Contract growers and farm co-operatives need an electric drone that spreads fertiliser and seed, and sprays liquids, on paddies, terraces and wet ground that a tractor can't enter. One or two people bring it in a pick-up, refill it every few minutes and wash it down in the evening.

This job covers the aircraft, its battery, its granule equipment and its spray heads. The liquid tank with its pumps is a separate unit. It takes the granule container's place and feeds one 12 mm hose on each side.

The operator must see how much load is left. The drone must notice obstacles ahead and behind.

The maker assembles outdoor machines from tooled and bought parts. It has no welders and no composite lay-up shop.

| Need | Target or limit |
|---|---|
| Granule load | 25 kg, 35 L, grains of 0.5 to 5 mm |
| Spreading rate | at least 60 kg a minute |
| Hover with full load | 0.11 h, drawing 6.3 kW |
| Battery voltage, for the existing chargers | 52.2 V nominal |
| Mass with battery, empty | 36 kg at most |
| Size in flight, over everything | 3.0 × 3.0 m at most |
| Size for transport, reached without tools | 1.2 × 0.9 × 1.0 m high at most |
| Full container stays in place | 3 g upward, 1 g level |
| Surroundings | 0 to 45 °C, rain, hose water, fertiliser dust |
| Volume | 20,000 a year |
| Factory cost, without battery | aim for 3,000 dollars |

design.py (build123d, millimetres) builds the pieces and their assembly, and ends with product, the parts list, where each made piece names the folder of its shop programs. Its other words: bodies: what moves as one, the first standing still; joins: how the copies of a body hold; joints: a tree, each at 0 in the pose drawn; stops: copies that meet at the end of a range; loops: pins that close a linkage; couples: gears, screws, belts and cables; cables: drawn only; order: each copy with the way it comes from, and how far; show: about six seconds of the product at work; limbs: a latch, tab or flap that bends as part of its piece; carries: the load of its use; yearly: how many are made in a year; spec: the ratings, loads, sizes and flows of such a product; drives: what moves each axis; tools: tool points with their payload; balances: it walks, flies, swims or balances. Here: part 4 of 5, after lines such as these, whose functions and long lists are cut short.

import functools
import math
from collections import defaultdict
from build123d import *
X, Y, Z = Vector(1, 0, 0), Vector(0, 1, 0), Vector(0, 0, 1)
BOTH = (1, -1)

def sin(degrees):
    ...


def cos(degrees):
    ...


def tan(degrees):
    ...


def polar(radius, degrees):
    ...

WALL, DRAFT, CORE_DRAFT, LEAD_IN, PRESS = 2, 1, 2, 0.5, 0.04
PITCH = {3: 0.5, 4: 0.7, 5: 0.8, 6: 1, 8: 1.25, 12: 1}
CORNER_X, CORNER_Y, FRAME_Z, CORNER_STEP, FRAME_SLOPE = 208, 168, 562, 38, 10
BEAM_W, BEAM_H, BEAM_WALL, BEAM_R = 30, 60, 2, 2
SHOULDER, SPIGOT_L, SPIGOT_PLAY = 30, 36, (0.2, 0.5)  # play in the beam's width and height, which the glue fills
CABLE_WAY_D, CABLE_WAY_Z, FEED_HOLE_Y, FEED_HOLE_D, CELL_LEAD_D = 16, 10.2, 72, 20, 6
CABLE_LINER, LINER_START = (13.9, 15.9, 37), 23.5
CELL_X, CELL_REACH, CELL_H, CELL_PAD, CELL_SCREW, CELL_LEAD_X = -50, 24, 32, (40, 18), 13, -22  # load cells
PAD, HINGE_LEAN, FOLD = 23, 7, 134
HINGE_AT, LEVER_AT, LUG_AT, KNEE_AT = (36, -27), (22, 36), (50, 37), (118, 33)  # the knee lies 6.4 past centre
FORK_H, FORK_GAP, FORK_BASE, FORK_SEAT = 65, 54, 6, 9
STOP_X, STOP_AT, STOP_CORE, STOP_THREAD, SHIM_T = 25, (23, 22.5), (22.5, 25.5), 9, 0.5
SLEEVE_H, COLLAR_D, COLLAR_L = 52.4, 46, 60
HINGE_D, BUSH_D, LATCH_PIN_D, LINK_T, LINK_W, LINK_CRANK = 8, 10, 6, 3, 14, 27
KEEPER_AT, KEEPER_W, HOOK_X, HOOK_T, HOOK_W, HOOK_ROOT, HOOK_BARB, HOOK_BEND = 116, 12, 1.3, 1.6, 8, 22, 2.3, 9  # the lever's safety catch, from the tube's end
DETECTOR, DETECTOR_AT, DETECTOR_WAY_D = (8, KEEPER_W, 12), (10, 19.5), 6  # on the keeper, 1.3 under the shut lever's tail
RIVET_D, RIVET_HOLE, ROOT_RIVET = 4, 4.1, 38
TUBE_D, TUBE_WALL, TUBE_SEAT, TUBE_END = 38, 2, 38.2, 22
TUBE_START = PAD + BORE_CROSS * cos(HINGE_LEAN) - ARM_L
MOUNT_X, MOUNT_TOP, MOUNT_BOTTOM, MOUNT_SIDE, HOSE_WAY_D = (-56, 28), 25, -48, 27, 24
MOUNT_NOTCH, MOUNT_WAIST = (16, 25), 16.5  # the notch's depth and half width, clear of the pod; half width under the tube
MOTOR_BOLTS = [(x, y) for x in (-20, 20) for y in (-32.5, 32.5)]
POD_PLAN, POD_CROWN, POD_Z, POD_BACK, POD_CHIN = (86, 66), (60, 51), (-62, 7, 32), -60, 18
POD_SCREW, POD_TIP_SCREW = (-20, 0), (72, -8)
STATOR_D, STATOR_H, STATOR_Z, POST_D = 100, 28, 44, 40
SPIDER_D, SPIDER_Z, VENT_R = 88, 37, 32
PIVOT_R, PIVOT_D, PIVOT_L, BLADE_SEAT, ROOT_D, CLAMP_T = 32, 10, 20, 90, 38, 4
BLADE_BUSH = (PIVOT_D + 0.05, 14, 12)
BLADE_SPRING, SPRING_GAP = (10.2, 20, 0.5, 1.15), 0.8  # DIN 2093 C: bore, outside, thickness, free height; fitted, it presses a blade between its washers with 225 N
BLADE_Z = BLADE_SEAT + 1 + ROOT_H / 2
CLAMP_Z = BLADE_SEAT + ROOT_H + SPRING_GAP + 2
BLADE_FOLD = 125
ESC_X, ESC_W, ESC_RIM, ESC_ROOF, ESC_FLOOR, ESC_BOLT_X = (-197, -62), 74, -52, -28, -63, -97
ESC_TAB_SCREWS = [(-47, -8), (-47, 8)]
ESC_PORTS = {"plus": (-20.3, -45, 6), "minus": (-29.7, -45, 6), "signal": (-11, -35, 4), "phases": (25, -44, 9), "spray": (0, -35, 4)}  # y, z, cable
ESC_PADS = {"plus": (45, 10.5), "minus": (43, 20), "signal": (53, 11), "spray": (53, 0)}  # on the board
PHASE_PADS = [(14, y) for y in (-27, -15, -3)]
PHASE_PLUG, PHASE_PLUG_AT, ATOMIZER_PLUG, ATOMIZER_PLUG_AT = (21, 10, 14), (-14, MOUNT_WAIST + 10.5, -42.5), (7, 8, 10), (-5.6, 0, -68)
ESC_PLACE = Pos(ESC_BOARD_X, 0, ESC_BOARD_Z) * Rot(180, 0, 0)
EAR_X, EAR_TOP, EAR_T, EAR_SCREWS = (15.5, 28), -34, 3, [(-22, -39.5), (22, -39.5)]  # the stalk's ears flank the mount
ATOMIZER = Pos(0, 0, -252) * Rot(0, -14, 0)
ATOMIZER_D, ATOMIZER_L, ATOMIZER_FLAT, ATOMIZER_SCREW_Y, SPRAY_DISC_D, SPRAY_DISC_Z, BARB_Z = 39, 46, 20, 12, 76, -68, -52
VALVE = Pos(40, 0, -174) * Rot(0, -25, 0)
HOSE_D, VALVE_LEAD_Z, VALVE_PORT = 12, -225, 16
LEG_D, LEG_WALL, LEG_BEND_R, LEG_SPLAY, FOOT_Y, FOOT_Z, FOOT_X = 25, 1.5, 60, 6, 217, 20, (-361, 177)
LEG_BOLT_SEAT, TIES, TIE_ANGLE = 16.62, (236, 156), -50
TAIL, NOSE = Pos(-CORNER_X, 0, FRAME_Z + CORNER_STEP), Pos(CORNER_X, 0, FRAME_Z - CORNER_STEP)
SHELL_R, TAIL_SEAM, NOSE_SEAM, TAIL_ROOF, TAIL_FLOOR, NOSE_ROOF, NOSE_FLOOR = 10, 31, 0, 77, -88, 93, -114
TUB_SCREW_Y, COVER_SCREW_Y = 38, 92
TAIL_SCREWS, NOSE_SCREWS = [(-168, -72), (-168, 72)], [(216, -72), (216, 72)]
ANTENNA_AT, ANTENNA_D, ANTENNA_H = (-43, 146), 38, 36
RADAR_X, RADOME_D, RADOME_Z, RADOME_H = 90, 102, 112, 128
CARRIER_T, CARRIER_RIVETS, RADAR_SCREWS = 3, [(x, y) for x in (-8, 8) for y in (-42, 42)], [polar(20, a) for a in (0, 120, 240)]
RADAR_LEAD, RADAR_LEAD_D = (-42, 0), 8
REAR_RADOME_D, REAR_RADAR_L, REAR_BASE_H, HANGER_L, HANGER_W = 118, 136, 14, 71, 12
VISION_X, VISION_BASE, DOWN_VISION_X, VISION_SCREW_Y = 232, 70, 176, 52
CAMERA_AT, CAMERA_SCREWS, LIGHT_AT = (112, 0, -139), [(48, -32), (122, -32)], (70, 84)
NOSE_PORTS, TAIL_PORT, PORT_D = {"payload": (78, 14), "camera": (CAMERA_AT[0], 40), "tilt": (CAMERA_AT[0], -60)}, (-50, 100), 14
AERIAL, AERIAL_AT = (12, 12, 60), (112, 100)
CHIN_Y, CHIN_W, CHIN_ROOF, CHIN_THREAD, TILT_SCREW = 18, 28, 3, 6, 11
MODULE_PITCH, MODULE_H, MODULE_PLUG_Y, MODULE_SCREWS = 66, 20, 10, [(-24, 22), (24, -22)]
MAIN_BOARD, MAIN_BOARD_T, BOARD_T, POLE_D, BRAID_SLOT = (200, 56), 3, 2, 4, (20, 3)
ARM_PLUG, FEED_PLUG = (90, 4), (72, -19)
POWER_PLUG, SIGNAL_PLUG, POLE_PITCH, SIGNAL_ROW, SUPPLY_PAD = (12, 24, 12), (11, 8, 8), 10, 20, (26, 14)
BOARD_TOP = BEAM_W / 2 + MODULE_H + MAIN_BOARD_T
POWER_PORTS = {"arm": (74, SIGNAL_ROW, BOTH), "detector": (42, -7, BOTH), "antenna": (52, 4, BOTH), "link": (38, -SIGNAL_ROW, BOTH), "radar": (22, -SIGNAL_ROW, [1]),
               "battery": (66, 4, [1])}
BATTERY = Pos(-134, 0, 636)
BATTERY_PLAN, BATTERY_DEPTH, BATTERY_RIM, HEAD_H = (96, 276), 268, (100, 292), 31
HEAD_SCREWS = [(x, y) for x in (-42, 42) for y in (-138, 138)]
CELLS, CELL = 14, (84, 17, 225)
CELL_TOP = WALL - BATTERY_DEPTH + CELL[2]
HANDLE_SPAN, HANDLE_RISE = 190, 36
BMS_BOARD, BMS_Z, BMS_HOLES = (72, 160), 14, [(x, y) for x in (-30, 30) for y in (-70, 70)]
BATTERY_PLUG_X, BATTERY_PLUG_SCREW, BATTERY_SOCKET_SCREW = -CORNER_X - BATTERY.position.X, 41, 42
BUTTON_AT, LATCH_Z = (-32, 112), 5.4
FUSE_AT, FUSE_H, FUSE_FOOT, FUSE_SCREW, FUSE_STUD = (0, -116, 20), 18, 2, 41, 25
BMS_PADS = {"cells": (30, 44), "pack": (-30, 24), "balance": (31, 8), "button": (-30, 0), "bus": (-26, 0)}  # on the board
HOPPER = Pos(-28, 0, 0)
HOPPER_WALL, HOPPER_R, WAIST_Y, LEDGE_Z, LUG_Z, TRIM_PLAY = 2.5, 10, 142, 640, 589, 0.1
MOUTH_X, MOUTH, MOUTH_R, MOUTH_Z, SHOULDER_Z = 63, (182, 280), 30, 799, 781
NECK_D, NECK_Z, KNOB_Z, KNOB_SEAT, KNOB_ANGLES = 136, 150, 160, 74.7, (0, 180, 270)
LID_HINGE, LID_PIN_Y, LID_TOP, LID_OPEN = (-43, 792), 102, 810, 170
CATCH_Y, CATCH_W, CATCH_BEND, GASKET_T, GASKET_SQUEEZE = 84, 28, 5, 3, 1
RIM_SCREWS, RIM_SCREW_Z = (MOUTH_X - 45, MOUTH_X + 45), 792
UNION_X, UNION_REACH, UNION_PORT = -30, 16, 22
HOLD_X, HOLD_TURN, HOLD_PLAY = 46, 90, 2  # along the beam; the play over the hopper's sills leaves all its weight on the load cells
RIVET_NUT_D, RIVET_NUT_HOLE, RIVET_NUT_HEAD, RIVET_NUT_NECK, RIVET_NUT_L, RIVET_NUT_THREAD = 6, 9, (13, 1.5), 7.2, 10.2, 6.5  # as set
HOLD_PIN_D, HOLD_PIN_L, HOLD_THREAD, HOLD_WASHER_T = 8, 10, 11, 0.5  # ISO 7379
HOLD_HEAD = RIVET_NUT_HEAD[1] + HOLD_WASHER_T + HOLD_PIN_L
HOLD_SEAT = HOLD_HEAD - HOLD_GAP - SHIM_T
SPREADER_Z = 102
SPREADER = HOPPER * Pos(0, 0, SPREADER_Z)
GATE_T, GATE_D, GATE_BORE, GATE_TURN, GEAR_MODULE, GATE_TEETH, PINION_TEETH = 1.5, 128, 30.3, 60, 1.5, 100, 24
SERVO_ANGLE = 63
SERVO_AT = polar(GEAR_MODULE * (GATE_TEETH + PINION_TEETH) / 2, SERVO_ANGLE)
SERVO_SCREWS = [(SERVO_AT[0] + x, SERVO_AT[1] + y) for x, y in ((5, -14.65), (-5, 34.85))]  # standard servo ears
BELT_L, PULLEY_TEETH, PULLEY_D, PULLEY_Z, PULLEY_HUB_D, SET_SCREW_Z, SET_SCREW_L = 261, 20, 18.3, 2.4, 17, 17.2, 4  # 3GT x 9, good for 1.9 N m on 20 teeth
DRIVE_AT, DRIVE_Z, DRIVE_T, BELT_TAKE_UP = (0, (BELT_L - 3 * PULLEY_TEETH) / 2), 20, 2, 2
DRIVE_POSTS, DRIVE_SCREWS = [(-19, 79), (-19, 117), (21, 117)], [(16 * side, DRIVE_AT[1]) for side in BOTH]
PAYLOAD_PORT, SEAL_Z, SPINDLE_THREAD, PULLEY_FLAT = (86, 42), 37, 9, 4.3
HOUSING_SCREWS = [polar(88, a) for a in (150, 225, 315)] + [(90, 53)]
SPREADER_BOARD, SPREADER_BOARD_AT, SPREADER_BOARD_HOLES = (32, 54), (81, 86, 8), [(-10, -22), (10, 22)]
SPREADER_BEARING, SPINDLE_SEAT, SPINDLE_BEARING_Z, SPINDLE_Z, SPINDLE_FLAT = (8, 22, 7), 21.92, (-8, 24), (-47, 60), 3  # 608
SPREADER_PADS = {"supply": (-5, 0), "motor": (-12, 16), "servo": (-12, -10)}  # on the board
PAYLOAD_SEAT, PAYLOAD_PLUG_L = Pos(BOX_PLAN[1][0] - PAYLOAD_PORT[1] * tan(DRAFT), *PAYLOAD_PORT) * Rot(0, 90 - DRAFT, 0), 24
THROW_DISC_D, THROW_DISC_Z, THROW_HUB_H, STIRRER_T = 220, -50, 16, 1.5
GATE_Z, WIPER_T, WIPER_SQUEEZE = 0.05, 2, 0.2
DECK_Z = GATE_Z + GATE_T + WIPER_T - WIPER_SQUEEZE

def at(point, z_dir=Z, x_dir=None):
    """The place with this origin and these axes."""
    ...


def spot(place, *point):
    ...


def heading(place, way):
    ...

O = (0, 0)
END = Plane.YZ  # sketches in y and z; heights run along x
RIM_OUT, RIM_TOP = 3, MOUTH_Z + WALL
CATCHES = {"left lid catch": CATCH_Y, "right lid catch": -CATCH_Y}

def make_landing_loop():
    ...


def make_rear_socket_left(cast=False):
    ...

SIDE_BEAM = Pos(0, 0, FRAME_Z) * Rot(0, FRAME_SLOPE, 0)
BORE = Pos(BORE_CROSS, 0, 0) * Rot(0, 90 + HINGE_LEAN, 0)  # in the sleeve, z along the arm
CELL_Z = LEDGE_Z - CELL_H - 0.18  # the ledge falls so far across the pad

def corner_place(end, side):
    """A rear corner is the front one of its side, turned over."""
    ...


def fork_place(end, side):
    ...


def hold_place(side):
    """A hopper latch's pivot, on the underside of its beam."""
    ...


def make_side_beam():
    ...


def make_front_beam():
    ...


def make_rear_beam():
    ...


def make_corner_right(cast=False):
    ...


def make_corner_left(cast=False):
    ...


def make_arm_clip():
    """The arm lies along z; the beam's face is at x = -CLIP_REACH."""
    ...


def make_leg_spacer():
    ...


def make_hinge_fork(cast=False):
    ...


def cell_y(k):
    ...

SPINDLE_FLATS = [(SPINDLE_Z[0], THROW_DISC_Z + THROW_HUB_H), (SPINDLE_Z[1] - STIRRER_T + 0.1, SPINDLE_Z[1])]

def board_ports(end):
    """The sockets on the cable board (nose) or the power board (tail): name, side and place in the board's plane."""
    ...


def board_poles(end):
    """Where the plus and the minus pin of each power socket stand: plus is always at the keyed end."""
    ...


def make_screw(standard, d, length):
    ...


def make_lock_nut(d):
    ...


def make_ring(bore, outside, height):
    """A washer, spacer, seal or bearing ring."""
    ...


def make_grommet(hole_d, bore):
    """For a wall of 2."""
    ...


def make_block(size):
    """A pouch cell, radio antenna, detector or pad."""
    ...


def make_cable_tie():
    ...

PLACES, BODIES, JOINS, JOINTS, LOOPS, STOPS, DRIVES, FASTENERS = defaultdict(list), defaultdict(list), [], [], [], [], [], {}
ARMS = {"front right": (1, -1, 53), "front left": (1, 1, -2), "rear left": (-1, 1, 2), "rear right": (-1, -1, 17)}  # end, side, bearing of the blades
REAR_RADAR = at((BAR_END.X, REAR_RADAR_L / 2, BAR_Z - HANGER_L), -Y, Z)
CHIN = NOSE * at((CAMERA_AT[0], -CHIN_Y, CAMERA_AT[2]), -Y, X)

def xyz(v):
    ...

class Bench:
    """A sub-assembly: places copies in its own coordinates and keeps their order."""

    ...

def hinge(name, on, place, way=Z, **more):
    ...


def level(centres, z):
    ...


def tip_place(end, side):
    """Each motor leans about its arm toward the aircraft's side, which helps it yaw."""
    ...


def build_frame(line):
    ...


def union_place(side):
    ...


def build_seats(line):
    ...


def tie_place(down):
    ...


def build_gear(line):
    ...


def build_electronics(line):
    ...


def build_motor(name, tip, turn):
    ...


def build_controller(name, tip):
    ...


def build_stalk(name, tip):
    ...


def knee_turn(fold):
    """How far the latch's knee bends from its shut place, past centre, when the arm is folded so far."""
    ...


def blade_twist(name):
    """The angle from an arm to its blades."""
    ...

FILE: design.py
def stowed(name):
    """Both blades laid back along their arm."""
    end, side, _ = ARMS[name]
    return {name + " rotor": (blade_twist(name) - 90) * end * side, name + " blade 1": 90, name + " blade 2": -90}


KNEE_FOLD = knee_turn(FOLD)


def bore_place(end, side):
    """At the floor of the sleeve's bore: z along the arm, y toward the lever."""
    return fork_place(end, side) * BORE * Rot(0, -HINGE_LEAN * (1 + side), 0)


def keeper_place(end, side):
    """x points to where the lever's tail lies beside the arm's axis."""
    return bore_place(end, side) * Pos(0, 0, KEEPER_AT) * Rot(0, 90 - 90 * side, 0)


def released(name):
    return {**stowed(name), name + " catch": HOOK_BEND}

def build_arm(line, name):
    end, side, _ = ARMS[name]
    hand, number = -end * side, list(ARMS).index(name) + 1  # hand +1: the rotor turns anticlockwise, and the hinge's z points up
    body, rotor, lever, link = (f"{name} {part}" for part in ("arm", "rotor", "lever", "link"))
    fork, tip, twist = fork_place(end, side), tip_place(end, side), blade_twist(name)
    root, turn = tip.inverse() * fork, Rot(0, 0, twist)
    front = name.replace("rear", "front")
    first = released(name) if end > 0 else {**released(name), **released(front), front + " link": KNEE_FOLD}
    hinge(body, "frame", fork * Pos(*HINGE_AT), -Z)  # locked past centre, the arm folds only as the latch's knee bends: 0 to FOLD
    hinge(lever, "frame", fork * Pos(*LEVER_AT))
    LOOPS.append({"between": [link, body], "at": xyz(spot(fork, *LUG_AT)), "axis": xyz(heading(fork, Z))})
    hinge(rotor, body, tip * Pos(0, 0, STATOR_Z), Z * hand)

    arm = Bench(body, tip, body)
    sleeve = arm.put("Sleeve left" if side > 0 else "Sleeve right", root)
    for up in BOTH:
        arm.put("Hinge bush", root * at((*HINGE_AT, SLEEVE_H / 2 * up), Z * up), press=sleeve)
    tube = arm.put("Arm tube ccw" if hand > 0 else "Arm tube cw", way=X, travel=70, glue=sleeve)
    bore, ring = tip.inverse() * bore_place(end, side), tip.inverse() * keeper_place(end, side)
    arm.rivets("Arm rivet", [bore * at((COLLAR_D / 2 * k, 0, ROOT_RIVET), X * k) for k in BOTH], sleeve, tube)
    keeper = arm.put("Lever keeper", ring, X, TUBE_END - TUBE_START, glue=tube)
    arm.rivets("Arm rivet", [ring * at((0, -COLLAR_D / 2, 0), -Y)], keeper, tube)
    arm.put("Arm detector", ring * at((*DETECTOR_AT, 0), Y, X), glue=keeper)  # lets go 2 mm into the tail's 9 mm way to centre
    # Open, the latch and its catch hold the arm; folded, the clip does, whose jaws spread by 1.2 each as the tube goes in. Only the clip is named
    hinge(link, lever, fork * Pos(*KNEE_AT), range=[0, KNEE_FOLD], after=first, holds_by=[f"Arm clip-{number}", tube])
    mount = arm.put("Motor mount", way=X, travel=90, glue=tube)
    arm.fit(build_motor(name, tip, turn), Z, 30)
    arm.screws("ISO4762", 5, 14, level(MOTOR_BOLTS, MOUNT_TOP - 4), -Z)
    arm.fit(build_controller(name, tip), -Z, 30)
    arm.screws("ISO7380", 4, 10, level(ESC_TAB_SCREWS, ESC_RIM), -Z)
    arm.put("Arm spacer", Pos(ESC_BOLT_X, 0, -TUBE_D / 2))
    arm.screws("ISO7380", 4, 45, [(ESC_BOLT_X, 0, TUBE_D / 2)])
    phases = Pos(PHASE_PLUG_AT) * END.location
    arm.put("Phase plug", phases, travel=15, press=arm.put("Phase socket", phases, Y, glue=mount))
    arm.fit(build_stalk(name, tip), -Z, 30)
    for k in BOTH:
        arm.screws("ISO7380", 4, 8, [(x, (MOUNT_WAIST + EAR_T) * k, z) for x, z in EAR_SCREWS], Y * k)
    for piece, way in (("Pod left", Y), ("Pod right", -Y)):
        arm.put(piece, way=way, travel=70)
        arm.screws("ISO7380", 5, 12, [Vector(POD_SCREW[0], 0, POD_SCREW[1]) + way * (MOUNT_SIDE + WALL)], way)
    arm.screws("TAPPING", 2.9, 9.5, [(POD_TIP_SCREW[0], -WALL, POD_TIP_SCREW[1])], -Y)
    arm.put("Latch link", root * at((*LUG_AT, -LINK_T / 2), Z, Vector(KNEE_AT) - Vector(LUG_AT)), heading(root, Y), body=link)
    arm.put("Lug pin", root * Pos(*LUG_AT, -8), press=sleeve)  # spring pins are 0.5 oversize, and drawn closed up
    arm.put("Knee pin", root * Pos(*KNEE_AT, -12), body=lever, press=arm.put("Latch lever", root, heading(root, Y), body=lever))
    line.fit(arm, heading(fork, X), 50)
    for pivot, centre, thread, washer_t in (("Hinge", HINGE_AT, 6, 1.6), ("Lever", LEVER_AT, 5, 1)):  # the washers seat on the pins' shoulders
        line.put(pivot + " pin", fork * at((*centre, FORK_H / 2 * hand), Z * hand), travel=80)
        line.put(pivot + " washer", fork * at((*centre, -FORK_H / 2 * hand), -Z * hand), travel=12)
        line.nuts(thread, [(*centre, -(FORK_H / 2 + washer_t) * hand)], -Z * hand, fork)


def build_rotor(line, name):
    end, side, _ = ARMS[name]
    rotor, hub = name + " rotor", tip_place(end, side) * Rot(0, 0, blade_twist(name))
    pivots = [hub * Rot(0, 0, angle) * Pos(PIVOT_R, 0) for angle in (0, 180)]
    for k, pivot in enumerate(pivots, 1):
        line.put("Blade washer", pivot * Pos(0, 0, BLADE_SEAT), body=rotor)
        blade = line.put("Blade ccw" if end != side else "Blade cw", pivot * Pos(0, 0, BLADE_Z), body=f"{name} blade {k}")
        line.put("Blade bush", pivot * Pos(0, 0, BLADE_Z - BLADE_BUSH[2] / 2), body=f"{name} blade {k}", press=blade)
        washer = line.put("Blade washer", pivot * Pos(0, 0, CLAMP_Z - SPRING_GAP - 1), body=rotor)
        line.put("Blade spring", pivot * Pos(0, 0, CLAMP_Z - SPRING_GAP), body=rotor)
        hinge(f"{name} blade {k}", rotor, pivot * Pos(0, 0, BLADE_Z), range=[-BLADE_FOLD, BLADE_FOLD], holds_by=[washer, blade])
    line.put("Blade clamp", hub * Pos(0, 0, CLAMP_Z), body=rotor)
    line.screws("ISO7380", 6, 16, [(0, 0, CLAMP_Z + CLAMP_T)], on=hub, body=rotor)
    for pivot in pivots:
        line.put("Blade bolt", pivot * Pos(0, 0, CLAMP_Z + CLAMP_T), body=rotor)


def build_tub(end, ports):
    name, place, floor = ("Nose tub", NOSE, NOSE_FLOOR) if end > 0 else ("Tail tub", TAIL, TAIL_FLOOR)
    tub = Bench(name.lower(), place)
    shell = tub.put(name)
    for side in BOTH:
        tub.put("Radio antenna", Pos(AERIAL_AT[0] * end, AERIAL_AT[1] * side, floor + WALL), travel=120, glue=shell)
    for centre in ports:
        tub.put("Grommet", Pos(*centre, floor), -Z, 10, press=shell)  # snaps in
    return tub


def build_nose_tub():
    tub, floor = build_tub(1, NOSE_PORTS.values()), NOSE_FLOOR + WALL
    tub.put("Down vision", Pos(DOWN_VISION_X, 0, floor + 1), travel=120)
    tub.screws("TAPPING", 2.9, 9.5, [(DOWN_VISION_X, VISION_SCREW_Y * side, floor + 10) for side in BOTH])
    for side in BOTH:
        tub.put("Work light", at((LIGHT_AT[0], LIGHT_AT[1] * side, NOSE_FLOOR), -Z, X))
        tub.put("Panel nut", Pos(LIGHT_AT[0], LIGHT_AT[1] * side, floor), travel=120)
    chin = Bench("pilot camera", CHIN)
    chin.put("Camera bracket")
    unit = chin.put("Tilt servo", Pos(0, 0, 2.5), partner=("Tilt output", "camera"))
    chin.screws("ISO7380", 3, 8, [(TILT_SCREW * side, 0, 0) for side in BOTH], -Z)
    chin.put("Pilot camera", Pos(0, 0, 2.5), -Z, body="camera")
    chin.screws("ISO4026", 3, SET_SCREW_L, [(3 + SET_SCREW_L, 0, -7.5)], X, body="camera")
    chin.steps[-1]["travel"] = 20
    tub.fit(chin, -Z, 30)
    tub.screws("TAPPING", 2.9, 9.5, level(CAMERA_SCREWS, floor))
    tub.put("Front vision", at((VISION_X + 6, 0, NOSE_SEAM), -X, Z))
    tub.screws("TAPPING", 2.9, 9.5, [(VISION_X, VISION_SCREW_Y * side, -8.5) for side in BOTH])
    hinge("camera", "frame", CHIN, -Z, range=[0, 90])
    DRIVES.append({"joint": "camera", "by": unit, "rated": 0.08, "peak": 0.2, "speed": 300})
    return tub


def build_shells(line):
    tail_cover = Bench("tail cover", TAIL)
    tail_cover.put("Tail cover")
    for side in BOTH:
        tail_cover.put("Satellite antenna", Pos(ANTENNA_AT[0], ANTENNA_AT[1] * side, TAIL_ROOF + 2))
        tail_cover.put("Panel nut", at((ANTENNA_AT[0], ANTENNA_AT[1] * side, TAIL_ROOF), -Z), travel=50)
    line.fit(build_nose_tub(), -Z, 130)
    line.fit(build_tub(-1, [TAIL_PORT]), -Z, 90)
    for shell in (NOSE, TAIL):
        line.screws("TAPPING", 4.2, 9.5, [(0, TUB_SCREW_Y * side, -BEAM_H / 2 - WALL) for side in BOTH], -Z, shell)
    line.put("Nose cover", NOSE, travel=250)
    line.fit(tail_cover, Z, 50)
    for shell, centres, seam in ((NOSE, NOSE_SCREWS, NOSE_SEAM), (TAIL, TAIL_SCREWS, TAIL_SEAM)):
        line.screws("TAPPING", 4.2, 9.5, [(0, COVER_SCREW_Y * side, BEAM_H / 2 + WALL) for side in BOTH], on=shell)
        line.screws("TAPPING", 2.9, 9.5, level(centres, seam - WALL), -Z, shell)


def build_hopper(line):
    hopper = Bench("hopper", HOPPER)
    tank = hopper.put("Hopper")
    JOINS.extend([tank, f"Load cell-{k}", "rests"] for k in (1, 2, 3))
    rim = hopper.put("Hopper rim")
    for side in BOTH:
        wall = Pos(0, MOUTH[1] / 2 * side, RIM_SCREW_Z)
        hopper.screws("ISO7380", 3, 12, [(x, (RIM_OUT - 0.05) * side, 0) for x in RIM_SCREWS], Y * side, wall, lock_nut=True)
        for x in RIM_SCREWS:
            hopper.put("Rim washer", wall * at((x, -HOPPER_WALL * side, 0), -Y * side), travel=10)
        hopper.nuts(3, [(x, -(HOPPER_WALL + 0.8) * side, 0) for x in RIM_SCREWS], -Y * side, wall)
    hopper.put("Lid gasket", Pos(0, 0, RIM_TOP), glue=rim)
    hopper.put("Lid", body="lid")
    for side in BOTH:
        hopper.put("Lid pin", at((LID_HINGE[0], (LID_PIN_Y - 20) * side, LID_HINGE[1]), Y * side), travel=50, press=rim)
    line.fit(hopper, Z, 650)
    hinge("lid", "frame", HOPPER * Pos(LID_HINGE[0], 0, LID_HINGE[1]), -Y, range=[0, LID_OPEN], after=dict.fromkeys(CATCHES, CATCH_BEND), holds_by="hand")


def build_hopper_latches(line):
    """Each goes on open, and is then turned into its pocket. With both open and the battery out, the hopper lifts off."""
    for side, name in zip(BOTH, ("left hopper latch", "right hopper latch")):
        pivot = hold_place(side)
        line.put("Hopper latch washer", pivot * Pos(0, 0, RIVET_NUT_HEAD[1]), travel=12)  # seats the screw's shoulder over the nut's neck
        latch = line.put("Hopper latch", pivot, travel=20, body=name)
        line.steps[-1]["turn"] = {"at": xyz(pivot.position), "axis": xyz(heading(pivot, Z)), "angle": HOLD_TURN}
        line.put("Hopper latch shim", pivot * Pos(0, 0, HOLD_SEAT), travel=12)  # chosen to give the spring its fitted height
        line.put("Hopper latch spring", pivot * Pos(0, 0, HOLD_SEAT + SHIM_T), travel=12)
        line.put("Hopper latch screw", pivot * Pos(0, 0, HOLD_HEAD), travel=30)
        beam = f"Side beam-{BOTH.index(side) + 1}"
        hinge(name, "frame", pivot, range=[0, HOLD_TURN], holds_by=[latch, beam])
        STOPS.extend({"joint": name, "at": angle, "between": [latch, beam]} for angle in (0, HOLD_TURN))


def build_spreader(line):
    spreader = Bench("spreader", SPREADER)
    guard = spreader.put("Spreader guard")
    low = spreader.put("Spindle bearing outer", Pos(0, 0, SPINDLE_BEARING_Z[0]), partner=("Spindle bearing inner", "disc"), press=guard)[1]
    gate = spreader.put("Gate", Pos(0, 0, GATE_Z), body="gate")
    spreader.put("Spreader board", Pos(*SPREADER_BOARD_AT))
    spreader.screws("TAPPING", 2.9, 9.5, level(SPREADER_BOARD_HOLES, BOARD_T), on=Pos(*SPREADER_BOARD_AT))
    spindle = spreader.put("Spindle", travel=60, body="disc", press=low)
    driven = spreader.put("Spindle pulley", travel=60, body="disc")
    spreader.screws("ISO4026", 3, SET_SCREW_L, [(PULLEY_FLAT + SET_SCREW_L, 0, SET_SCREW_Z)], X, body="disc")
    drive, top = Bench("spreader drive", SPREADER), DRIVE_Z + DRIVE_T
    drive.put("Drive plate", Pos(0, 0, DRIVE_Z))
    motor = drive.put("Spreader motor", Pos(*DRIVE_AT, top), partner=("Spreader motor shaft", "disc motor"))
    drive.screws("ISO4017", 4, 8, level(DRIVE_SCREWS, DRIVE_Z), -Z)
    driver = drive.put("Motor pulley", Pos(*DRIVE_AT) * Rot(0, 0, 90), -Z, body="disc motor")
    drive.screws("ISO4026", 3, SET_SCREW_L, [(0, DRIVE_AT[1] + 3 + SET_SCREW_L, SET_SCREW_Z)], Y, body="disc motor")
    servo = drive.put("Gate servo", at((*SERVO_AT, top + 2.5), -Z, -Y), Z, partner=("Gate servo output", "gate servo"))
    drive.screws("TAPPING", 2.9, 6.5, level(SERVO_SCREWS, top + 2.5))
    pinion = drive.put("Gate pinion", Pos(*SERVO_AT) * Rot(0, 0, SERVO_ANGLE), -Z, body="gate servo", press=servo[1])
    drive.screws("ISO7380", 3, 6, [(*SERVO_AT, 6.6)], -Z, body="gate servo")
    spreader.fit(drive, Z, 40)
    spreader.screws("TAPPING", 2.9, 9.5, level(DRIVE_POSTS, top))
    spreader.steps.append({"put": [spreader.copy("Belt", Location())], "in_place": "threaded"})
    housing = Bench("spreader housing", SPREADER)
    shell = housing.put("Spreader housing")
    upper = housing.put("Spindle bearing outer", Pos(0, 0, SPINDLE_BEARING_Z[1]), -Z, partner=("Spindle bearing inner", "disc"), press=shell)[1]
    JOINS.append([upper, spindle, "press"])  # both inner rings are push fits (j5), so that the housing lifts off for the belt
    housing.put("Lip seal", Pos(0, 0, SEAL_Z), press=shell)  # its rubber rim, 0.25 oversize, is drawn squeezed
    housing.put("Gate wiper", Pos(0, 0, DECK_Z - WIPER_T), -Z, glue=shell)
    for angle in KNOB_ANGLES:
        housing.put("Threaded insert", Rot(0, 0, angle) * at((KNOB_SEAT, 0, KNOB_Z - SPREADER_Z), X), travel=10, press=shell)  # knurled and melted in
    housing.put("Payload connector", PAYLOAD_SEAT)
    housing.put("Panel nut", PAYLOAD_SEAT * at((0, 0, -2.5), -Z), travel=12)
    spreader.fit(housing, Z, 70)
    spreader.screws("TAPPING", 2.9, 13, level(HOUSING_SCREWS, -2.4), -Z)
    spreader.put("Stirrer", Pos(0, 0, SPINDLE_FLATS[1][0]), body="disc")
    spreader.put("Stirrer washer", Pos(0, 0, SPINDLE_FLATS[1][0] + STIRRER_T), body="disc")
    spreader.screws("ISO7380", 3, 8, [(0, 0, SPINDLE_FLATS[1][0] + STIRRER_T + 1)], body="disc")
    spreader.put("Throw disc", Pos(0, 0, THROW_DISC_Z), -Z, 20, body="disc")
    spreader.screws("ISO7380", 3, 10, [(0, 0, THROW_DISC_Z)], -Z, body="disc")
    line.fit(spreader, -Z, 25)
    for angle in KNOB_ANGLES:
        line.put("Lock knob", HOPPER * Rot(0, 0, angle) * at((KNOB_SEAT + 0.05, 0, KNOB_Z), X), travel=16)
    hinge("disc motor", "frame", SPREADER * Pos(*DRIVE_AT, top))
    hinge("disc", "frame", SPREADER)
    hinge("gate servo", "frame", SPREADER * Pos(*SERVO_AT, 14), -Z, range=[0, GATE_TURN * GATE_TEETH / PINION_TEETH])
    hinge("gate", "frame", SPREADER, range=[0, GATE_TURN])
    DRIVES.append({"joint": "disc motor", "by": motor, "rated": 1, "peak": 2, "speed": 1300 * 6})  # 72 kg/min at 520 rpm takes 0.95 N m, with the stirrer
    DRIVES.append({"joint": "gate servo", "by": servo, "rated": 0.25, "peak": 0.8, "speed": 460})
    return [{"follows": "disc", "drive": "disc motor", "between": [driven, driver], "belt": "Belt-1"},
            {"follows": "gate", "drive": "gate servo", "ratio": PINION_TEETH / GATE_TEETH, "between": [gate, pinion]}]


def build_battery(line):
    pack, head = Bench("battery", BATTERY, "battery"), Bench("battery head", BATTERY, "battery")
    case = pack.put("Battery case")
    for turn in (0, 180):
        pack.put("Battery foot", Pos(0, 0, -BATTERY_DEPTH) * Rot(0, 0, turn), -Z, glue=case)
    for k in range(CELLS):
        pack.put("Pouch cell", Pos(0, cell_y(k), WALL - BATTERY_DEPTH), travel=280, glue=case)  # foam tape 0.5 joins each to the next; it isn't drawn
    low = CELL_TOP - CELL[2] / 2
    for side in BOTH:
        wall = BATTERY_PLAN[1] / 2 - WALL + (low - 2.5) * tan(0.5)
        pack.put("Cell pad", at((0, wall * side, low), (0, -side, tan(0.5)), X), (0, side * sin(0.5), cos(0.5)), 280, glue=case)
    pack.steps.append({"put": [potting := pack.copy("Cell potting", Location())], "in_place": "poured"})
    JOINS.append([potting, case, "glue"])
    head.put("Battery head")
    head.put("Battery button", Pos(*BUTTON_AT, HEAD_H))
    head.put("Panel nut", at((*BUTTON_AT, HEAD_H - WALL), -Z))
    head.put("Battery plug", BATTERY.inverse() * TAIL * Pos(0, 0, BEAM_H / 2), -Z)
    head.screws("TAPPING", 2.9, 9.5, [(BATTERY_PLUG_X, BATTERY_PLUG_SCREW * side, 18) for side in BOTH], -Z)
    head.put("Pack fuse", Pos(FUSE_AT), -Z)
    head.screws("TAPPING", 2.9, 9.5, [(FUSE_SCREW * side, 0, -FUSE_FOOT) for side in BOTH], -Z, Pos(FUSE_AT))
    head.put("Battery board", Pos(0, 0, BMS_Z + BOARD_T) * Rot(180, 0, 0))
    head.screws("TAPPING", 2.9, 9.5, level(BMS_HOLES, BMS_Z), -Z)
    head.put("Battery handle", Pos(0, 0, HEAD_H))
    head.screws("TAPPING", 4.2, 13, [(0, HANDLE_SPAN / 2 * side, HEAD_H + 4) for side in BOTH])
    pack.fit(head, Z, 30)
    pack.screws("TAPPING", 2.9, 13, level(HEAD_SCREWS, 0), -Z)
    line.fit(pack, Z, 330)
    JOINTS.append({"name": "battery", "type": "slide", "on": "frame", "moves": "battery", "at": xyz(BATTERY.position), "axis": [0, 0, 1], "range": [0, 320],
                   "comes_out": True, "after": {"battery latch": 4}, "holds_by": "hand"})


LINE = Bench("aircraft")
build_frame(LINE)
build_gear(LINE)
build_electronics(LINE)
build_seats(LINE)
for arm_name in ARMS:
    build_arm(LINE, arm_name)
build_shells(LINE)
build_hopper(LINE)
build_hopper_latches(LINE)
COUPLES = build_spreader(LINE)
for arm_name in ARMS:
    build_rotor(LINE, arm_name)
build_battery(LINE)


# ---------------------------------------------------------------- cables and hoses

CABLES = []
RED, PLAIN, TEAL, BRAID = "red rubber", "black rubber", "#3fb9c9 plastic", "copper"
LEAD_RING, LEAD_TURN = 10.6, 173  # an arm's leads lie round its hose, and pass the controller's bolt on the other side
DETECTOR_LEAD_Y = 11.5  # along the tube's wall
ARM_LEADS = {"plus": (-30, RED), "minus": (7, PLAIN), "signal": (37, PLAIN)}  # angle round the hose
LEAD_LOOP = {"plus": 120, "minus": 128, "signal": 136, "detector": 142}  # how far an arm's leads loop into the shell; the folded arm takes up this slack
BEAM_LEADS = {"plus": (3.1, 0.3), "minus": (-3.1, 0.3), "link": (0, 4.6), "cell": (3.5, 4.4), "radio": (-3.5, 4.4)}  # outward and up, in the corner blocks' cable ways


def via(place, *points, body="frame"):
    return [(body, spot(place, *point)) for point in points]


def cable(d, finish, corners, bend=3.6):
    """Straight runs between corners (body, point), joined by arcs of so many diameters, or by the widest that fit."""
    points = [point for _, point in corners]
    ways = [(b - a).normalized() for a, b in zip(points, points[1:])]
    turns = [0, *(a.get_angle(b) for a, b in zip(ways, ways[1:])), 0]
    room = [(b - a).length / max(tan(t / 2) + tan(u / 2), 1e-6) for a, b, t, u in zip(points, points[1:], turns, turns[1:])]
    through = [(corners[0][0], points[0], ways[0])]
    for k in range(1, len(ways)):
        r, steps, ahead = min(bend * d, room[k - 1], room[k]), math.ceil(turns[k] / 50) or 1, ways[k - 1]
        aside = (ways[k] - ahead * cos(turns[k])) / max(sin(turns[k]), 1e-6)
        for angle in (turns[k] * n / steps for n in range(steps + 1)):
            point = points[k] + ahead * r * (sin(angle) - tan(turns[k] / 2)) + aside * r * (1 - cos(angle))
            if min((point - through[-1][1]).length, (point - points[-1]).length) > d / 2:
                through.append((corners[k][0], point, ahead * cos(angle) + aside * sin(angle)))
    through.append((corners[-1][0], points[-1], ways[-1]))
    CABLES.append({"d": d, "finish": finish, "through": [[body, xyz(point), xyz(way)] for body, point, way in through]})


def in_shell(end, side, *points):
    """Points in the nose or tail: x away from the hopper, y toward this side."""
    return via(NOSE if end > 0 else TAIL, *[(x * end, y * side, z) for x, y, z in points])


def signal_port(end, name, side, out):
    """From a plug's top, straight out to x = out."""
    y, z = board_ports(end)[name, side]
    return in_shell(end, end, (BOARD_TOP + 2 * SIGNAL_PLUG[2], y, z), (out, y, z))


def wire_arm(name):
    end, side, _ = ARMS[name]
    arm, fork, tip, hand = name + " arm", fork_place(end, side), tip_place(end, side), -end * side
    for lead, (angle, finish) in ARM_LEADS.items():
        port_y, port_z, d = ESC_PORTS[lead]
        y, z = polar(LEAD_RING, angle)
        gap = via(fork, (-14.4, 59.7, z - 4 * side)) + via(fork, (27.4 - 0.7 * y, y, z - 3 * side), body=arm)
        height = gap[0][1].Z - corner_place(end, side).position.Z
        pole = board_poles(end)["motor", side][lead == "minus"][1]
        reach = LEAD_LOOP[lead]
        plug = signal_port(end, "arm", side, reach) if lead == "signal" else in_shell(end, side, (BOARD_TOP + 2 * POWER_PLUG[2], ARM_PLUG[0], pole), (reach, ARM_PLUG[0], pole))
        start = 90 - 90 * hand
        twist = [(x, *polar(LEAD_RING, angle + start + (LEAD_TURN - start) * k / 4)) for k, x in enumerate(range(-540, 0, 120))]
        back, wide = (51, port_y) if lead == "signal" else (58, port_y - 5)  # the supply pair passes outside the stalk's ears
        cable(d, finish, plug + in_shell(end, side, (reach, 133, height)) + gap
              + via(tip, *twist, (back, *twist[-1][1:]), (back, wide, port_z), (-34, wide, port_z), (POD_BACK + 8, port_y, port_z), (ESC_X[1] - 9, port_y, port_z), body=arm)
              + via(tip * ESC_PLACE, (*ESC_PADS[lead], -d / 2 if lead == "signal" else BOARD_T + d / 2), body=arm))
    for centre, angle in zip(PHASE_PADS, (30, 270, 150)):
        u, v = polar(2.35, angle)
        y, z = ESC_PORTS["phases"][0] + u, ESC_PORTS["phases"][1] + v
        pole = (y + 4, PHASE_PLUG_AT[2] + v)
        cable(4, PLAIN, via(tip * ESC_PLACE, (*centre, BOARD_T), (centre[0] + 6, centre[1], 10), body=arm)
              + via(tip, (ESC_X[1] - 24, y - 5, z), (ESC_X[1] - 7, y, z), (POD_BACK + 10, y, z), (-36, *pole), (PHASE_PLUG_AT[0], *pole), body=arm))
        cable(4, PLAIN, via(tip, (PHASE_PLUG_AT[0] + 2 * PHASE_PLUG[2], *pole), (VENT_R + 1 - v, *pole), (VENT_R + 0.6 - v, u - 1, STATOR_Z), body=arm))
    y, z, d = ESC_PORTS["spray"]
    x, _, low = ATOMIZER_PLUG_AT
    cable(d, PLAIN, via(tip * ESC_PLACE, (*ESC_PADS["spray"], -d / 2), body=arm) + via(tip, (ESC_X[1] - 6, y, z), (x, 0, z), (x, 0, low + 2 * ATOMIZER_PLUG[2]), body=arm))
    cable(d, PLAIN, via(tip, ATOMIZER_PLUG_AT, (x, 0, -110), (0, 0, -150), (0, 0, -252), body=arm))
    cable(2.5, PLAIN, via(tip, (8, 0, -250), (8, 0, VALVE_LEAD_Z), (21.5, 0, VALVE_LEAD_Z), body=arm))
    x, floor = DETECTOR_AT
    lead = via(keeper_place(end, side), (x, floor, 1.5 * side), (x, DETECTOR_LEAD_Y, 1.5 * side), (x, DETECTOR_LEAD_Y, -(KEEPER_AT + 27) * side), body=arm) + via(fork, (-14.4, 59.7, -14.5 * side))
    height = lead[-1][1].Z - corner_place(end, side).position.Z
    cable(2, PLAIN, lead + in_shell(end, side, (LEAD_LOOP["detector"], 133, height)) + signal_port(end, "detector", side, LEAD_LOOP["detector"])[::-1])
    union = via(union_place(side), *[(-x * end * side, -UNION_REACH, -9) for x in (UNION_PORT, 62)])
    slack = [(76, 204, 484), (112, 286, 470), (178, 272, 480)] if end > 0 else [(-116, 264, 538), (-178, 302, 552), (-198, 258, 574)]  # the folded arm takes up this loop
    cable(HOSE_D, TEAL, union + via(Location(), *[(x, y * side, z) for x, y, z in slack]) + via(fork, (1, -48.9, -2.6 * side - 12 * hand)) + via(fork, (23.8, 0, -2.6 * side), body=arm)
          + via(tip, (ESC_BOLT_X - 120, 0, 0), (ESC_BOLT_X, 9.5, 0), (4, 0, 0), (4, 0, -97), body=arm) + via(tip * VALVE, (0, 0, VALVE_PORT), body=arm), 3.2)
    cable(HOSE_D, TEAL, via(tip * VALVE, (0, 0, -VALVE_PORT), (0, 0, -120), body=arm) + via(tip * ATOMIZER, (24, 0, BARB_Z), body=arm), 3.4)


def beam_way(end, side, lead):
    """A lead's way from under a cross beam, up into it and round the corner into the side beam."""
    out, up = BEAM_LEADS[lead]
    y, z = FEED_HOLE_Y + (-out if up < 2 else -5.4 * end + 0.3 * abs(out) * end), CABLE_WAY_Z * end + up * end
    x = out if up < 2 else out - 1.5 * end
    return in_shell(end, side, (x, y, -66), (x, y, z), (out, CORNER_Y - SHOULDER - SPIGOT_L + 2, z), (out, CORNER_Y + out, z), (-SHOULDER - SPIGOT_L - 8, CORNER_Y + out, z))

def wire_side(side):
    for k, (lead, finish) in enumerate((("plus", RED), ("minus", PLAIN))):
        x, low, poles = 84 + 8 * k, FEED_PLUG[0] + (k - 0.5) * POLE_PITCH, {end: board_poles(end)["feed", side][k] for end in (-1, 1)}
        tail, nose = (in_shell(end, end, (BOARD_TOP + 2 * POWER_PLUG[2], *pole), (x, *pole)) + in_shell(end, side, (x, low, -66)) + beam_way(end, side, lead) for end, pole in poles.items())
        cable(6, finish, tail + nose[::-1])

    def from_port(end, lead):
        port = signal_port(end, lead, side, 72)
        return port + [("frame", port[1][1] - Z * (66 - SIGNAL_ROW))] + beam_way(end, side, lead)
    cable(4, PLAIN, from_port(-1, "link") + from_port(1, "link")[::-1])
    mouth = spot(Pos(0, CORNER_Y * side) * SIDE_BEAM, CELL_LEAD_X, 0, BEAM_H / 2)
    cable(2, PLAIN, from_port(1, "cell") + via(Pos(mouth), (-2, 0, -12), (2, 0, 14)) + via(Pos(CELL_X, CORNER_Y * side, CELL_Z), (19, 0, 4)))
    x, y = AERIAL_AT
    for k, (end, floor) in enumerate(((1, NOSE_FLOOR), (-1, TAIL_FLOOR))):
        jack = MODULE_PITCH + (8 + 12 * k) * side
        way = beam_way(-1, side, "radio") + beam_way(1, side, "radio")[::-1] + in_shell(1, 1, (25, 50 * side, -66), (25, jack, -66)) if end < 0 else in_shell(1, 1, (25, jack, -76))
        cable(2, PLAIN, in_shell(end, side, (x - AERIAL[0] / 2, y, floor + 22), (x - 24, y, floor + 22)) + way + in_shell(1, 1, (25, jack, -25)))
    cable(3, BRAID, in_shell(-1, side, (11, SUPPLY_PAD[0], 37), (51, SUPPLY_PAD[0], 37), (51, *SUPPLY_PAD), (BOARD_TOP, *SUPPLY_PAD)))
    cable(3, PLAIN, in_shell(-1, side, (-ANTENNA_AT[0], ANTENNA_AT[1], TAIL_ROOF - 8), (-ANTENNA_AT[0], ANTENNA_AT[1], 52), (92, 100, 46)) + signal_port(-1, "antenna", side, 92)[::-1])
    cable(3, PLAIN, in_shell(1, side, (*LIGHT_AT, NOSE_FLOOR + 9), (*LIGHT_AT, -82), (94, 22, -78)) + signal_port(1, "light", side, 94)[::-1])


def wire_sensors():
    floor, lead_x = NOSE_FLOOR + WALL, RADAR_X + RADAR_LEAD[0]
    data, low = signal_port(-1, "battery", 1, 72), BEAM_H / 2 + 3  # under the battery's latch
    cable(3, PLAIN, data + in_shell(-1, 1, (72, POWER_PORTS["battery"][0], low), (72, 0, low), (12, 0, low)))
    cable(3, PLAIN, via(NOSE, (RADAR_X - 28, 0, 55), (lead_x, 0, 55), (lead_x, 0, 18), (76, 0, 18)) + signal_port(1, "radar", -1, 76)[::-1])
    cable(2, PLAIN, via(NOSE, (11, 0, 46), (26, 0, 46), (26, 50, 61), (26, 70, 61), (66, 70, 46), (66, 66, 26)) + signal_port(1, "front cell", 1, 66)[::-1])
    cable(3, PLAIN, via(NOSE, (VISION_X - 12, 8, 0), (180, 8, 0)) + signal_port(1, "vision", 1, 120)[::-1])
    cable(3, PLAIN, via(NOSE, (DOWN_VISION_X, -8, floor + 19)) + signal_port(1, "vision", -1, DOWN_VISION_X)[::-1])
    for name, face, body in (("camera", 21.5, "camera"), ("tilt", -42.5, "frame")):
        x, y = NOSE_PORTS[name]
        cable(3, PLAIN, via(NOSE, (x, face, CAMERA_AT[2]), body=body) + via(NOSE, (x, y, CAMERA_AT[2]), (x, y, -70)) + signal_port(1, name, -1, x)[::-1])
    x, y = NOSE_PORTS["payload"]
    cable(6, PLAIN, signal_port(1, "payload", 1, x) + via(NOSE, (x, y, NOSE_FLOOR - 40)) + via(Location(), (172, 60, 330)) + via(SPREADER * PAYLOAD_SEAT, (0, 0, 60), (0, 0, PAYLOAD_PLUG_L)))
    on_leg = [point for down in (TIES[0] + 30, TIES[1] - 20) for point in via(tie_place(down), (LEG_D / 2 + 2.3, 0, 0))]
    cable(4, PLAIN, via(REAR_RADAR, (-28, 0, 20), (*RADAR_LEAD, 20), (*RADAR_LEAD, -24), (20, -20, -60), (HANGER_L + 20, -20, -64)) + on_leg
          + via(TAIL, (*TAIL_PORT, TAIL_FLOOR - 18), (*TAIL_PORT, -50), (-100, 22, -44)) + signal_port(-1, "radar", 1, 100)[::-1])


def wire_spreader():
    board, (x, y) = SPREADER * Pos(*SPREADER_BOARD_AT), SERVO_AT
    for d, start, lead in ((4, spot(PAYLOAD_SEAT, 0, 0, -12), "supply"), (3, Vector(21, DRIVE_AT[1], 57), "motor"), (2.5, Vector(x + 10, y - 6, 44), "servo")):
        cable(d, PLAIN, via(SPREADER, start) + via(board, (*SPREADER_PADS[lead], start.Z - SPREADER_BOARD_AT[2]), (*SPREADER_PADS[lead], BOARD_T)))


def wire_battery():
    def lay(d, finish, *points):
        cable(d, finish, via(BATTERY, *points, body="battery"))
    top, (x, y) = CELL_TOP, BMS_PADS["cells"]
    for k in range(CELLS - 1):  # tabs that join the cells in series
        lay(0.6, BRAID, *[(x * (1 if k % 2 else -1), cell_y(k + n), top + z) for n, z in ((0, 0), (0, 5), (1, 5), (1, 0))])
    studs = [(FUSE_STUD * side, FUSE_AT[1], FUSE_AT[2] - FUSE_H) for side in BOTH]
    lay(3, BRAID, (FUSE_STUD, cell_y(0), top), studs[0])
    for start, side in ((studs[1], -1), ((x, cell_y(CELLS - 1), top), 1)):
        lay(3, BRAID, start, (*start[:2], -20), (x, y * side, -20), (x, y * side, BMS_Z))
        lay(3, BRAID, (BATTERY_PLUG_X + 12, BMS_PADS["pack"][1] * side, 20), (BMS_PADS["pack"][0], BMS_PADS["pack"][1] * side, BMS_Z + BOARD_T + 1.5))
    x, y = BMS_PADS["balance"]
    lay(1.5, PLAIN, (x, -y, top), (x, -y, BMS_Z))
    x, y = BMS_PADS["button"]
    lay(2, PLAIN, (*BUTTON_AT, HEAD_H - 12), (*BUTTON_AT, 4), (x, -y, 4), (x, -y, BMS_Z))
    x, y = BMS_PADS["bus"]
    lay(2, PLAIN, (BATTERY_PLUG_X + 12, -y, 23), (x, -y, 23), (x, -y, BMS_Z + BOARD_T))


for arm_name in ARMS:
    wire_arm(arm_name)
for beam_side in BOTH:
    wire_side(beam_side)
wire_sensors()
wire_spreader()
wire_battery()

# ---------------------------------------------------------------- bill of materials

BLACK, GREY, DARK = "#23262b plastic", "#a9b3bf plastic", "#454b55 plastic"
ANODISED, POWDER = "#202328 anodised aluminium", "#26292e paint"
NYLON, DIE_CAST = "PA6-GF30", "aluminium A380"


def made(material, finish, *names, **more):
    return {name: {"folder": name.lower().replace(" ", "_"), "material": material, "finish": finish, **more} for name in names}


def bought(what, material, finish, grams, threads=()):
    return {"bought": what, "material": material, "finish": finish, "grams": grams, **({"threads": list(threads)} if threads else {})}


def threads(d, centres, z0, z1, male=False):
    return [{"male": male, "d": d, "pitch": PITCH[d], "from": [x, y, z0], "to": [x, y, z1]} for x, y in centres]


def cross_thread(x0, x1, z):
    """The tapped hole for a set screw."""
    return [{"male": False, "d": 3, "pitch": PITCH[3], "from": [x1, 0, z], "to": [x0, 0, z]}]


MOTOR_KIT = "frameless outrunner motor 10028, 59 rpm/V, 52 V 4600 W"
ATOMIZER_MOTOR = "sealed brushless motor 39 mm with driver, 52 V 80 W, 12000 rpm"
SPREADER_MOTOR = "sealed brushless planetary gear motor 42 mm, 7:1, with driver, 52 V 100 W, 1300 rpm idle, 1 N m"
GATE_SERVO = "hobby servo standard 65 g, digital, waterproof, 270 deg, 12 V 0.8 A, 0.8 N m"  # 3.3 N m at the gate
TILT_SERVO = "sealed gimbal servo 30 mm, 24 V, 0.2 N m"
PIECES = {
    **made("aluminium 6061-T6", ANODISED, "Side beam", "Front beam", "Rear beam", "Crossbar", "Motor mount"),
    **made("aluminium 6061-T6", ANODISED, "Landing loop"),  # bent as T4 and aged to T6; the ageing is no step of its own
    **made(DIE_CAST, POWDER, "Corner right", "Corner left", "Hinge fork", "Sleeve right", "Sleeve left", "Latch lever", "Motor base", "Motor bell", "Controller case",
           "Front socket right", "Front socket left", "Rear socket right", "Rear socket left"),
    **made("aluminium 6061-T6", ANODISED, "Blade clamp", "Drive plate"),
    **made("aluminium 5052-H32", ANODISED, "Radar carrier"),
    **made("stainless steel 304", "stainless steel", "Gate", "Stirrer", "Leg spacer", "Arm spacer"),
    **made("stainless steel 420", "stainless steel", "Latch link"),
    **made("stainless steel 303", "stainless steel", "Motor shaft", "Spindle"),
    **made(NYLON, "#2c3238 plastic", "Blade ccw", "Blade cw"),  # glass-filled nylon
    **made(NYLON, BLACK, "Pod right", "Pod left", "Stalk right", "Stalk left", "Tee clamp", "Tee cap", "Radar hanger", "Battery guide", "Hopper cradle", "Hopper latch", "Cell seat", "Camera bracket", "Throw disc", "Gate pinion"),
    **made(NYLON, DARK, "Spreader housing", "Spreader guard"),
    **made("PA6", BLACK, "Foot half", "Battery handle", "Lever keeper"),
    **made("TPU", "black rubber", "Arm clip", "Battery foot"),
    **made("acetal (POM)", BLACK, "Feed piece", "Spray disc"),
    **made("PC-ABS V0", GREY, "Nose cover", "Nose tub", "Tail cover", "Tail tub"),
    **made("ASA", GREY, "Front radome", "Rear radome"),
    **made("ASA", DARK, "Front radar base", "Rear radar base"),
    **made("ASA", "#8d9099 plastic", "Hopper rim"),
    **made("ASA", "#737b8a plastic", "Lid"),
    **made("PC-ABS V0", "#383d45 plastic", "Battery case", "Battery head"),
    **made("PC V0", BLACK, "Controller lid"),
    **made("PC", "#d8452e plastic", "Red lens", folder="lamp_lens"),
    **made("PC", "#35c98a plastic", "Green lens", folder="lamp_lens"),
    **made("HDPE", "#e9e9ee plastic", "Hopper"),
    **made("foam", "black rubber", "Lid gasket", "Controller gasket", "Radar seal"),
    **made("rubber EPDM", "black rubber", "Cable seal"),
    **made("felt", "grey felt", "Gate wiper"),
    **made("FR4", "green", "Controller board", "Power board", "Cable board", "Battery board", "Spreader board"),
    **FASTENERS,
    "Lug pin": bought("slotted spring pin ISO 8752 6 x 16, heavy duty", "stainless spring steel", "stainless steel", 2.1),
    "Knee pin": bought("slotted spring pin ISO 8752 6 x 24, heavy duty", "stainless spring steel", "stainless steel", 3.2),
    "Lid pin": bought("grooved pin ISO 8745 6 x 45, half-length grooves", "stainless steel", "chrome", 10),  # the grooves bite in the rim's inner lug; they aren't drawn
    "Hinge washer": {"bought": "ISO7089 M6"}, "Lever washer": {"bought": "ISO7089 M5"}, "Threaded insert": {"bought": "INSERT M5x6"},
    "Motor bearing outer": {"bought": "BEARING 6002 sealed, clearance C3"}, "Motor bearing inner": {"bought": "BEARING 6002 sealed, clearance C3"},
    **{f"Spindle bearing {ring}": {"bought": "BEARING 608 sealed", "material": "steel", "finish": "steel"} for ring in ("outer", "inner")},
    "Shaft washer": bought("large washer M6, 6.4 x 18 x 1.6, ISO 7093", "stainless steel", "stainless steel", 2.8),
    "Stirrer washer": bought("large washer M4, 4.3 x 12 x 1, ISO 7093", "stainless steel", "stainless steel", 0.8),
    "Rim washer": bought("large washer M3, 3.2 x 9 x 0.8, ISO 7093", "stainless steel", "stainless steel", 0.35),
    "Stop shim": bought("shim ring 4 x 8 x 0.5, DIN 988", "stainless steel", "stainless steel", 0.15),
    "Shaft shim": bought("shim ring 6 x 12 x 0.5, DIN 988", "stainless steel", "stainless steel", 0.33),
    "Blade washer": bought("nylon friction washer 10.2 x 28 x 1", "PA6", "white plastic", 0.6),
    "Blade spring": {**bought("disc spring DIN 2093 C, 20 x 10.2 x 0.5, 254 N", "stainless spring steel", "stainless steel", 0.91), "flexible": True},
    "Blade bush": bought("sintered bronze bush 10 x 14 x 12", "sintered bronze", "bronze", 6),
    "Hinge pin": bought("shoulder screw 8 x 65, M6, ISO 7379, 12.9, zinc flake", "alloy steel 12.9", "zinc steel", 33, threads(6, [O], -FORK_H, -FORK_H - 11, True)),
    "Lever pin": bought("shoulder screw 6 x 65, M5, ISO 7379, 12.9, zinc flake", "alloy steel 12.9", "zinc steel", 18, threads(5, [O], -FORK_H, -FORK_H - 9.5, True)),
    "Blade bolt": bought("shoulder screw 10 x 20, M8, ISO 7379, 12.9, zinc flake, with locking patch", "alloy steel 12.9", "zinc steel", 26.6, threads(8, [O], -PIVOT_L, -PIVOT_L - 13, True)),
    "Hopper latch screw": bought("shoulder screw 8 x 10, M6, ISO 7379, 12.9, zinc flake, with locking patch", "alloy steel 12.9", "zinc steel", 11.1, threads(RIVET_NUT_D, [O], -HOLD_PIN_L, -HOLD_PIN_L - HOLD_THREAD, True)),
    "Hopper latch spring": {**bought("disc spring DIN 2093 C, 16 x 8.2 x 0.4, 154 N", "stainless spring steel", "stainless steel", 0.47), "flexible": True},
    "Hopper latch shim": bought("shim washer 8 x 17 x 0.5, hard", "stainless steel", "stainless steel", 0.7),
    "Hopper latch washer": bought("shim ring 6 x 12 x 0.5, DIN 988", "stainless steel", "stainless steel", 0.33),
    "Rivet nut": bought("blind rivet nut M6, flat head, knurled, sheet 0.5-3, stainless", "stainless steel", "stainless steel", 4.3, threads(RIVET_NUT_D, [O], RIVET_NUT_THREAD - RIVET_NUT_L, -RIVET_NUT_L)) | {"set": True},
    "Hinge bush": bought("flanged composite bush 8 x 10 x 9.5, flange 15", "mild steel strip with sintered bronze and PTFE lining", "tin-plated steel", 2.75),
    "Panel nut": bought("thin panel nut M12x1, hexagon 17, 4 thick, brass", "brass", "nickel", 4.7, threads(12, [O], 0, 4)),
    "Standoff": bought("hexagon standoff M3 x 20, male and female", "brass", "nickel", 4, threads(3, [O], MODULE_H, MODULE_H - 8) + threads(3, [O], 0, -6, True)),
    "Lock knob": bought("knurled thumb screw M5 x 12, with collar, head 20 x 11.5, with locking patch", "stainless steel 303", "blackened steel", 15.7, threads(5, [O], 0, -12, True)),
    "Cable tie": bought("cable tie 3.6 x 140", "PA6", BLACK, 0.5),
    **{f"Arm tube {hand}": bought(f"roll-wrapped carbon fibre tube 38 x 34, cut and drilled for a {hand} rotor", "carbon fibre", "#1b1e24 plastic", 226) for hand in ("ccw", "cw")},
    "Arm rivet": bought("blind rivet 4 x 10, dome, stainless, grip 4.5 to 6.5", "stainless steel", "blackened steel", 1.3) | {"set": True},
    "Carrier rivet": bought("blind rivet 4 x 10, dome, stainless, for a grip of 5", "stainless steel", "stainless steel", 1.3) | {"set": True},
    "Stator": bought(MOTOR_KIT, "electrical steel and copper", "copper", 780),
    "Magnet ring": bought(MOTOR_KIT, "steel and NdFeB", "blackened steel", 300),
    "Thermal pad": bought("thermal gap pad 16 x 36 x 1.5, 6 W/mK", "silicone", "grey rubber", 2.7),
    "Atomizer motor": bought(ATOMIZER_MOTOR, "aluminium", ANODISED, 125, threads(3, [(0, ATOMIZER_SCREW_Y * k) for k in BOTH], -ATOMIZER_L, 7 - ATOMIZER_L)),
    "Atomizer shaft": bought(ATOMIZER_MOTOR, "stainless steel", "stainless steel", 7, threads(3, [O], SPRAY_DISC_Z - 1, SPRAY_DISC_Z + 6)),
    "Spray valve": bought("solenoid valve 52 V 4 W with push-in fittings for 12 mm hose", "PP and copper", BLACK, 70),
    "Hose union": bought("push-in tee for 12 mm hose, with a self-closing coupling and a foot", "PP", BLACK, 9),
    "Arm detector": bought("sealed inductive proximity sensor 5 V, 8 x 12 x 12, range 3 mm on all metals", "PBT", BLACK, 3),
    "Load cell": bought("sealed beam load cell 50 kg, safe to 75 kg", "aluminium", ANODISED, 50),
    "Front radar": bought("scanning phased-array radar module 24 GHz, 24 V 12 W, upright", "aluminium and FR4", "aluminium", 380, threads(4, [O, *RADAR_SCREWS], 0, 9)),
    "Rear radar": bought("scanning phased-array radar module 24 GHz, 24 V 12 W", "aluminium and FR4", "aluminium", 290, threads(4, [O, *RADAR_SCREWS], 0, 9)),
    "Satellite antenna": bought("RTK helix antenna 38 mm with receiver, 24 V 1 W, M12 stud", "ASA", GREY, 30, threads(12, [O], 0, -10, True)),
    "Radio antenna": bought("sheathed dipole antenna 2.4 and 5.8 GHz, adhesive foot", "ABS", BLACK, 6),
    "Grommet": bought("slit rubber grommet 6 x 14 x 2", "rubber EPDM", "black rubber", 1),
    "Beam grommet": bought("rubber grommet 16 x 20 x 2", "rubber EPDM", "black rubber", 1.2),
    "Radar grommet": bought("rubber grommet 4 x 8 x 2", "rubber EPDM", "black rubber", 0.4),
    "Lead grommet": bought("rubber grommet 3 x 6 x 2", "rubber EPDM", "black rubber", 0.3),
    "Cable liner": bought("nylon cable conduit 15.9 x 13.9, 37 long", "PA6", BLACK, 2),
    "Pack fuse": bought("bolt-down fuse 300 A 70 V in its covered holder", "PBT and copper", BLACK, 70),
    "Payload connector": bought("four-pole circular connector M12, panel socket with its plug", "brass and PA6", BLACK, 16, threads(12, [O], 0, -12, True)),
    "Work light": bought("LED work light 24 V 6 W, M12 stud", "aluminium", ANODISED, 50, threads(12, [O], 0, -9, True)),
    "Front vision": bought("sealed stereo camera module 70 mm, 5 V 2 W, upright flange", "aluminium and glass", ANODISED, 55),
    "Down vision": bought("sealed stereo camera module 70 mm, 5 V 2 W", "aluminium and glass", ANODISED, 50),
    "Pilot camera": bought("FPV camera 24 V 2 W", "PC and glass", BLACK, 45, cross_thread(4, 19, -10)),
    "Tilt servo": bought(TILT_SERVO, "aluminium", ANODISED, 35, threads(3, [(TILT_SCREW * k, 0) for k in BOTH], 0, 6)),
    "Tilt output": bought(TILT_SERVO, "aluminium", "aluminium", 3),
    "Flight module": bought("sealed flight controller module with IMU, compass and barometer, 24 V 6 W", "aluminium", ANODISED, 85, threads(3, [O], MODULE_H, MODULE_H - 8)),
    "Spray module": bought("sealed payload and weighing controller module, 24 V 2 W", "aluminium", ANODISED, 75, threads(3, [O], MODULE_H, MODULE_H - 8)),
    "Radio module": bought("sealed radio link module, 24 V 6 W", "aluminium", ANODISED, 80, threads(3, [O], MODULE_H, MODULE_H - 8)),
    "Power socket": bought("sealed keyed two-pole power socket 90 A, board mount", "PA6 and brass", "yellow plastic", 7),
    "Power plug": bought("sealed keyed two-pole power plug 90 A", "PA6 and brass", "#2f8fd0 plastic", 10),
    "Signal socket": bought("sealed keyed four-pole signal socket, board mount", "PA6", BLACK, 1),
    "Signal plug": bought("sealed keyed four-pole signal plug", "PA6", "#d8a62e plastic", 1.5),
    "Module header": bought("sealed keyed 14-pole board-to-module header, pitch 2", "PA6 and brass", BLACK, 2.5),
    "Phase socket": bought("sealed keyed three-pole in-line socket 90 A, adhesive foot", "PA6 and brass", "yellow plastic", 7),
    "Phase plug": bought("sealed keyed three-pole in-line plug 90 A", "PA6 and brass", "yellow plastic", 8),
    "Atomizer socket": bought("sealed keyed four-pole in-line socket 5 A", "PA6", BLACK, 1),
    "Atomizer plug": bought("sealed keyed four-pole in-line plug 5 A", "PA6", "#d8a62e plastic", 1.2),
    "Battery socket": bought("blade connector 300 A with two CAN blades, fixed half", "PBT and copper", "#b98a3a plastic", 85),
    "Battery plug": bought("blade connector 300 A with two CAN blades, battery half", "PBT and copper", BLACK, 70),
    "Battery button": bought("sealed push button 12 mm with charge lamps", "PA6", BLACK, 4, threads(12, [O], 0, -12, True)),
    "Pouch cell": bought("lithium pouch cell 3.73 V 15.5 Ah, 20 C, with thermistor", "lithium polymer", "aluminium", 400),
    "Cell pad": bought("cell compression pad 56 x 220 x 17, self-adhesive", "polyurethane foam", "black rubber", 40),
    "Cell potting": bought("two-part soft polyurethane potting compound, thixotropic, V0", "polyurethane", "grey rubber", 200),
    "Spreader motor": bought(SPREADER_MOTOR, "steel", "steel", 250, threads(4, [(x, 0) for x, _ in DRIVE_SCREWS], 0, 8)),
    "Spreader motor shaft": bought(SPREADER_MOTOR, "steel", "steel", 10),
    "Gate servo": bought(GATE_SERVO, "pa6, glass-filled", BLACK, 63.8),
    "Gate servo output": bought(GATE_SERVO, "brass", "brass", 1.2, threads(3, [O], 15.4, 10.6)),
    "Motor pulley": bought("timing pulley 3GT, 20 teeth, 9 mm belt, short hub, bore 8", "aluminium", "aluminium", 10, cross_thread(4, PULLEY_HUB_D / 2, SET_SCREW_Z)),
    "Spindle pulley": bought("timing pulley 3GT, 20 teeth, 9 mm belt, short hub, bore 10", "aluminium", "aluminium", 9, cross_thread(5, PULLEY_HUB_D / 2, SET_SCREW_Z)),
    "Belt": bought("timing belt 261-3GT-9, high-torque", "rubber", "black rubber", 5),
    "Lip seal": bought("shaft seal 8 x 18 x 5, FKM", "rubber FKM", "black rubber", 2),
}

if __name__ == "__main__":
    rear_beam = make_rear_beam()
    beam_grommet = make_grommet(FEED_HOLE_D, 16)
    corner_left = make_corner_left()
    cable_liner = make_ring(*CABLE_LINER)
    button_screw_m5x40 = make_screw("ISO7380", 5, 40)
    lock_nut_m5 = make_lock_nut(5)
    corner_right = make_corner_right()
    front_beam = make_front_beam()
    side_beam = make_side_beam()
    hinge_fork = make_hinge_fork()
    cap_screw_m5x16 = make_screw("ISO4762", 5, 16)
    stop_shim = make_ring(4.05, 8, SHIM_T)
    cap_screw_m4x8 = make_screw("ISO4762", 4, 8)
    arm_detector = make_block(DETECTOR)
    button_screw_m3x10 = make_screw("ISO7380", 3, 10)
    arm_clip = make_arm_clip()
    tapping_screw_4_2x9_5 = make_screw("TAPPING", 4.2, 9.5)
    landing_loop = make_landing_loop()
    cable_tie = make_cable_tie()
    rear_socket_left = make_rear_socket_left()
    leg_spacer = make_leg_spacer()
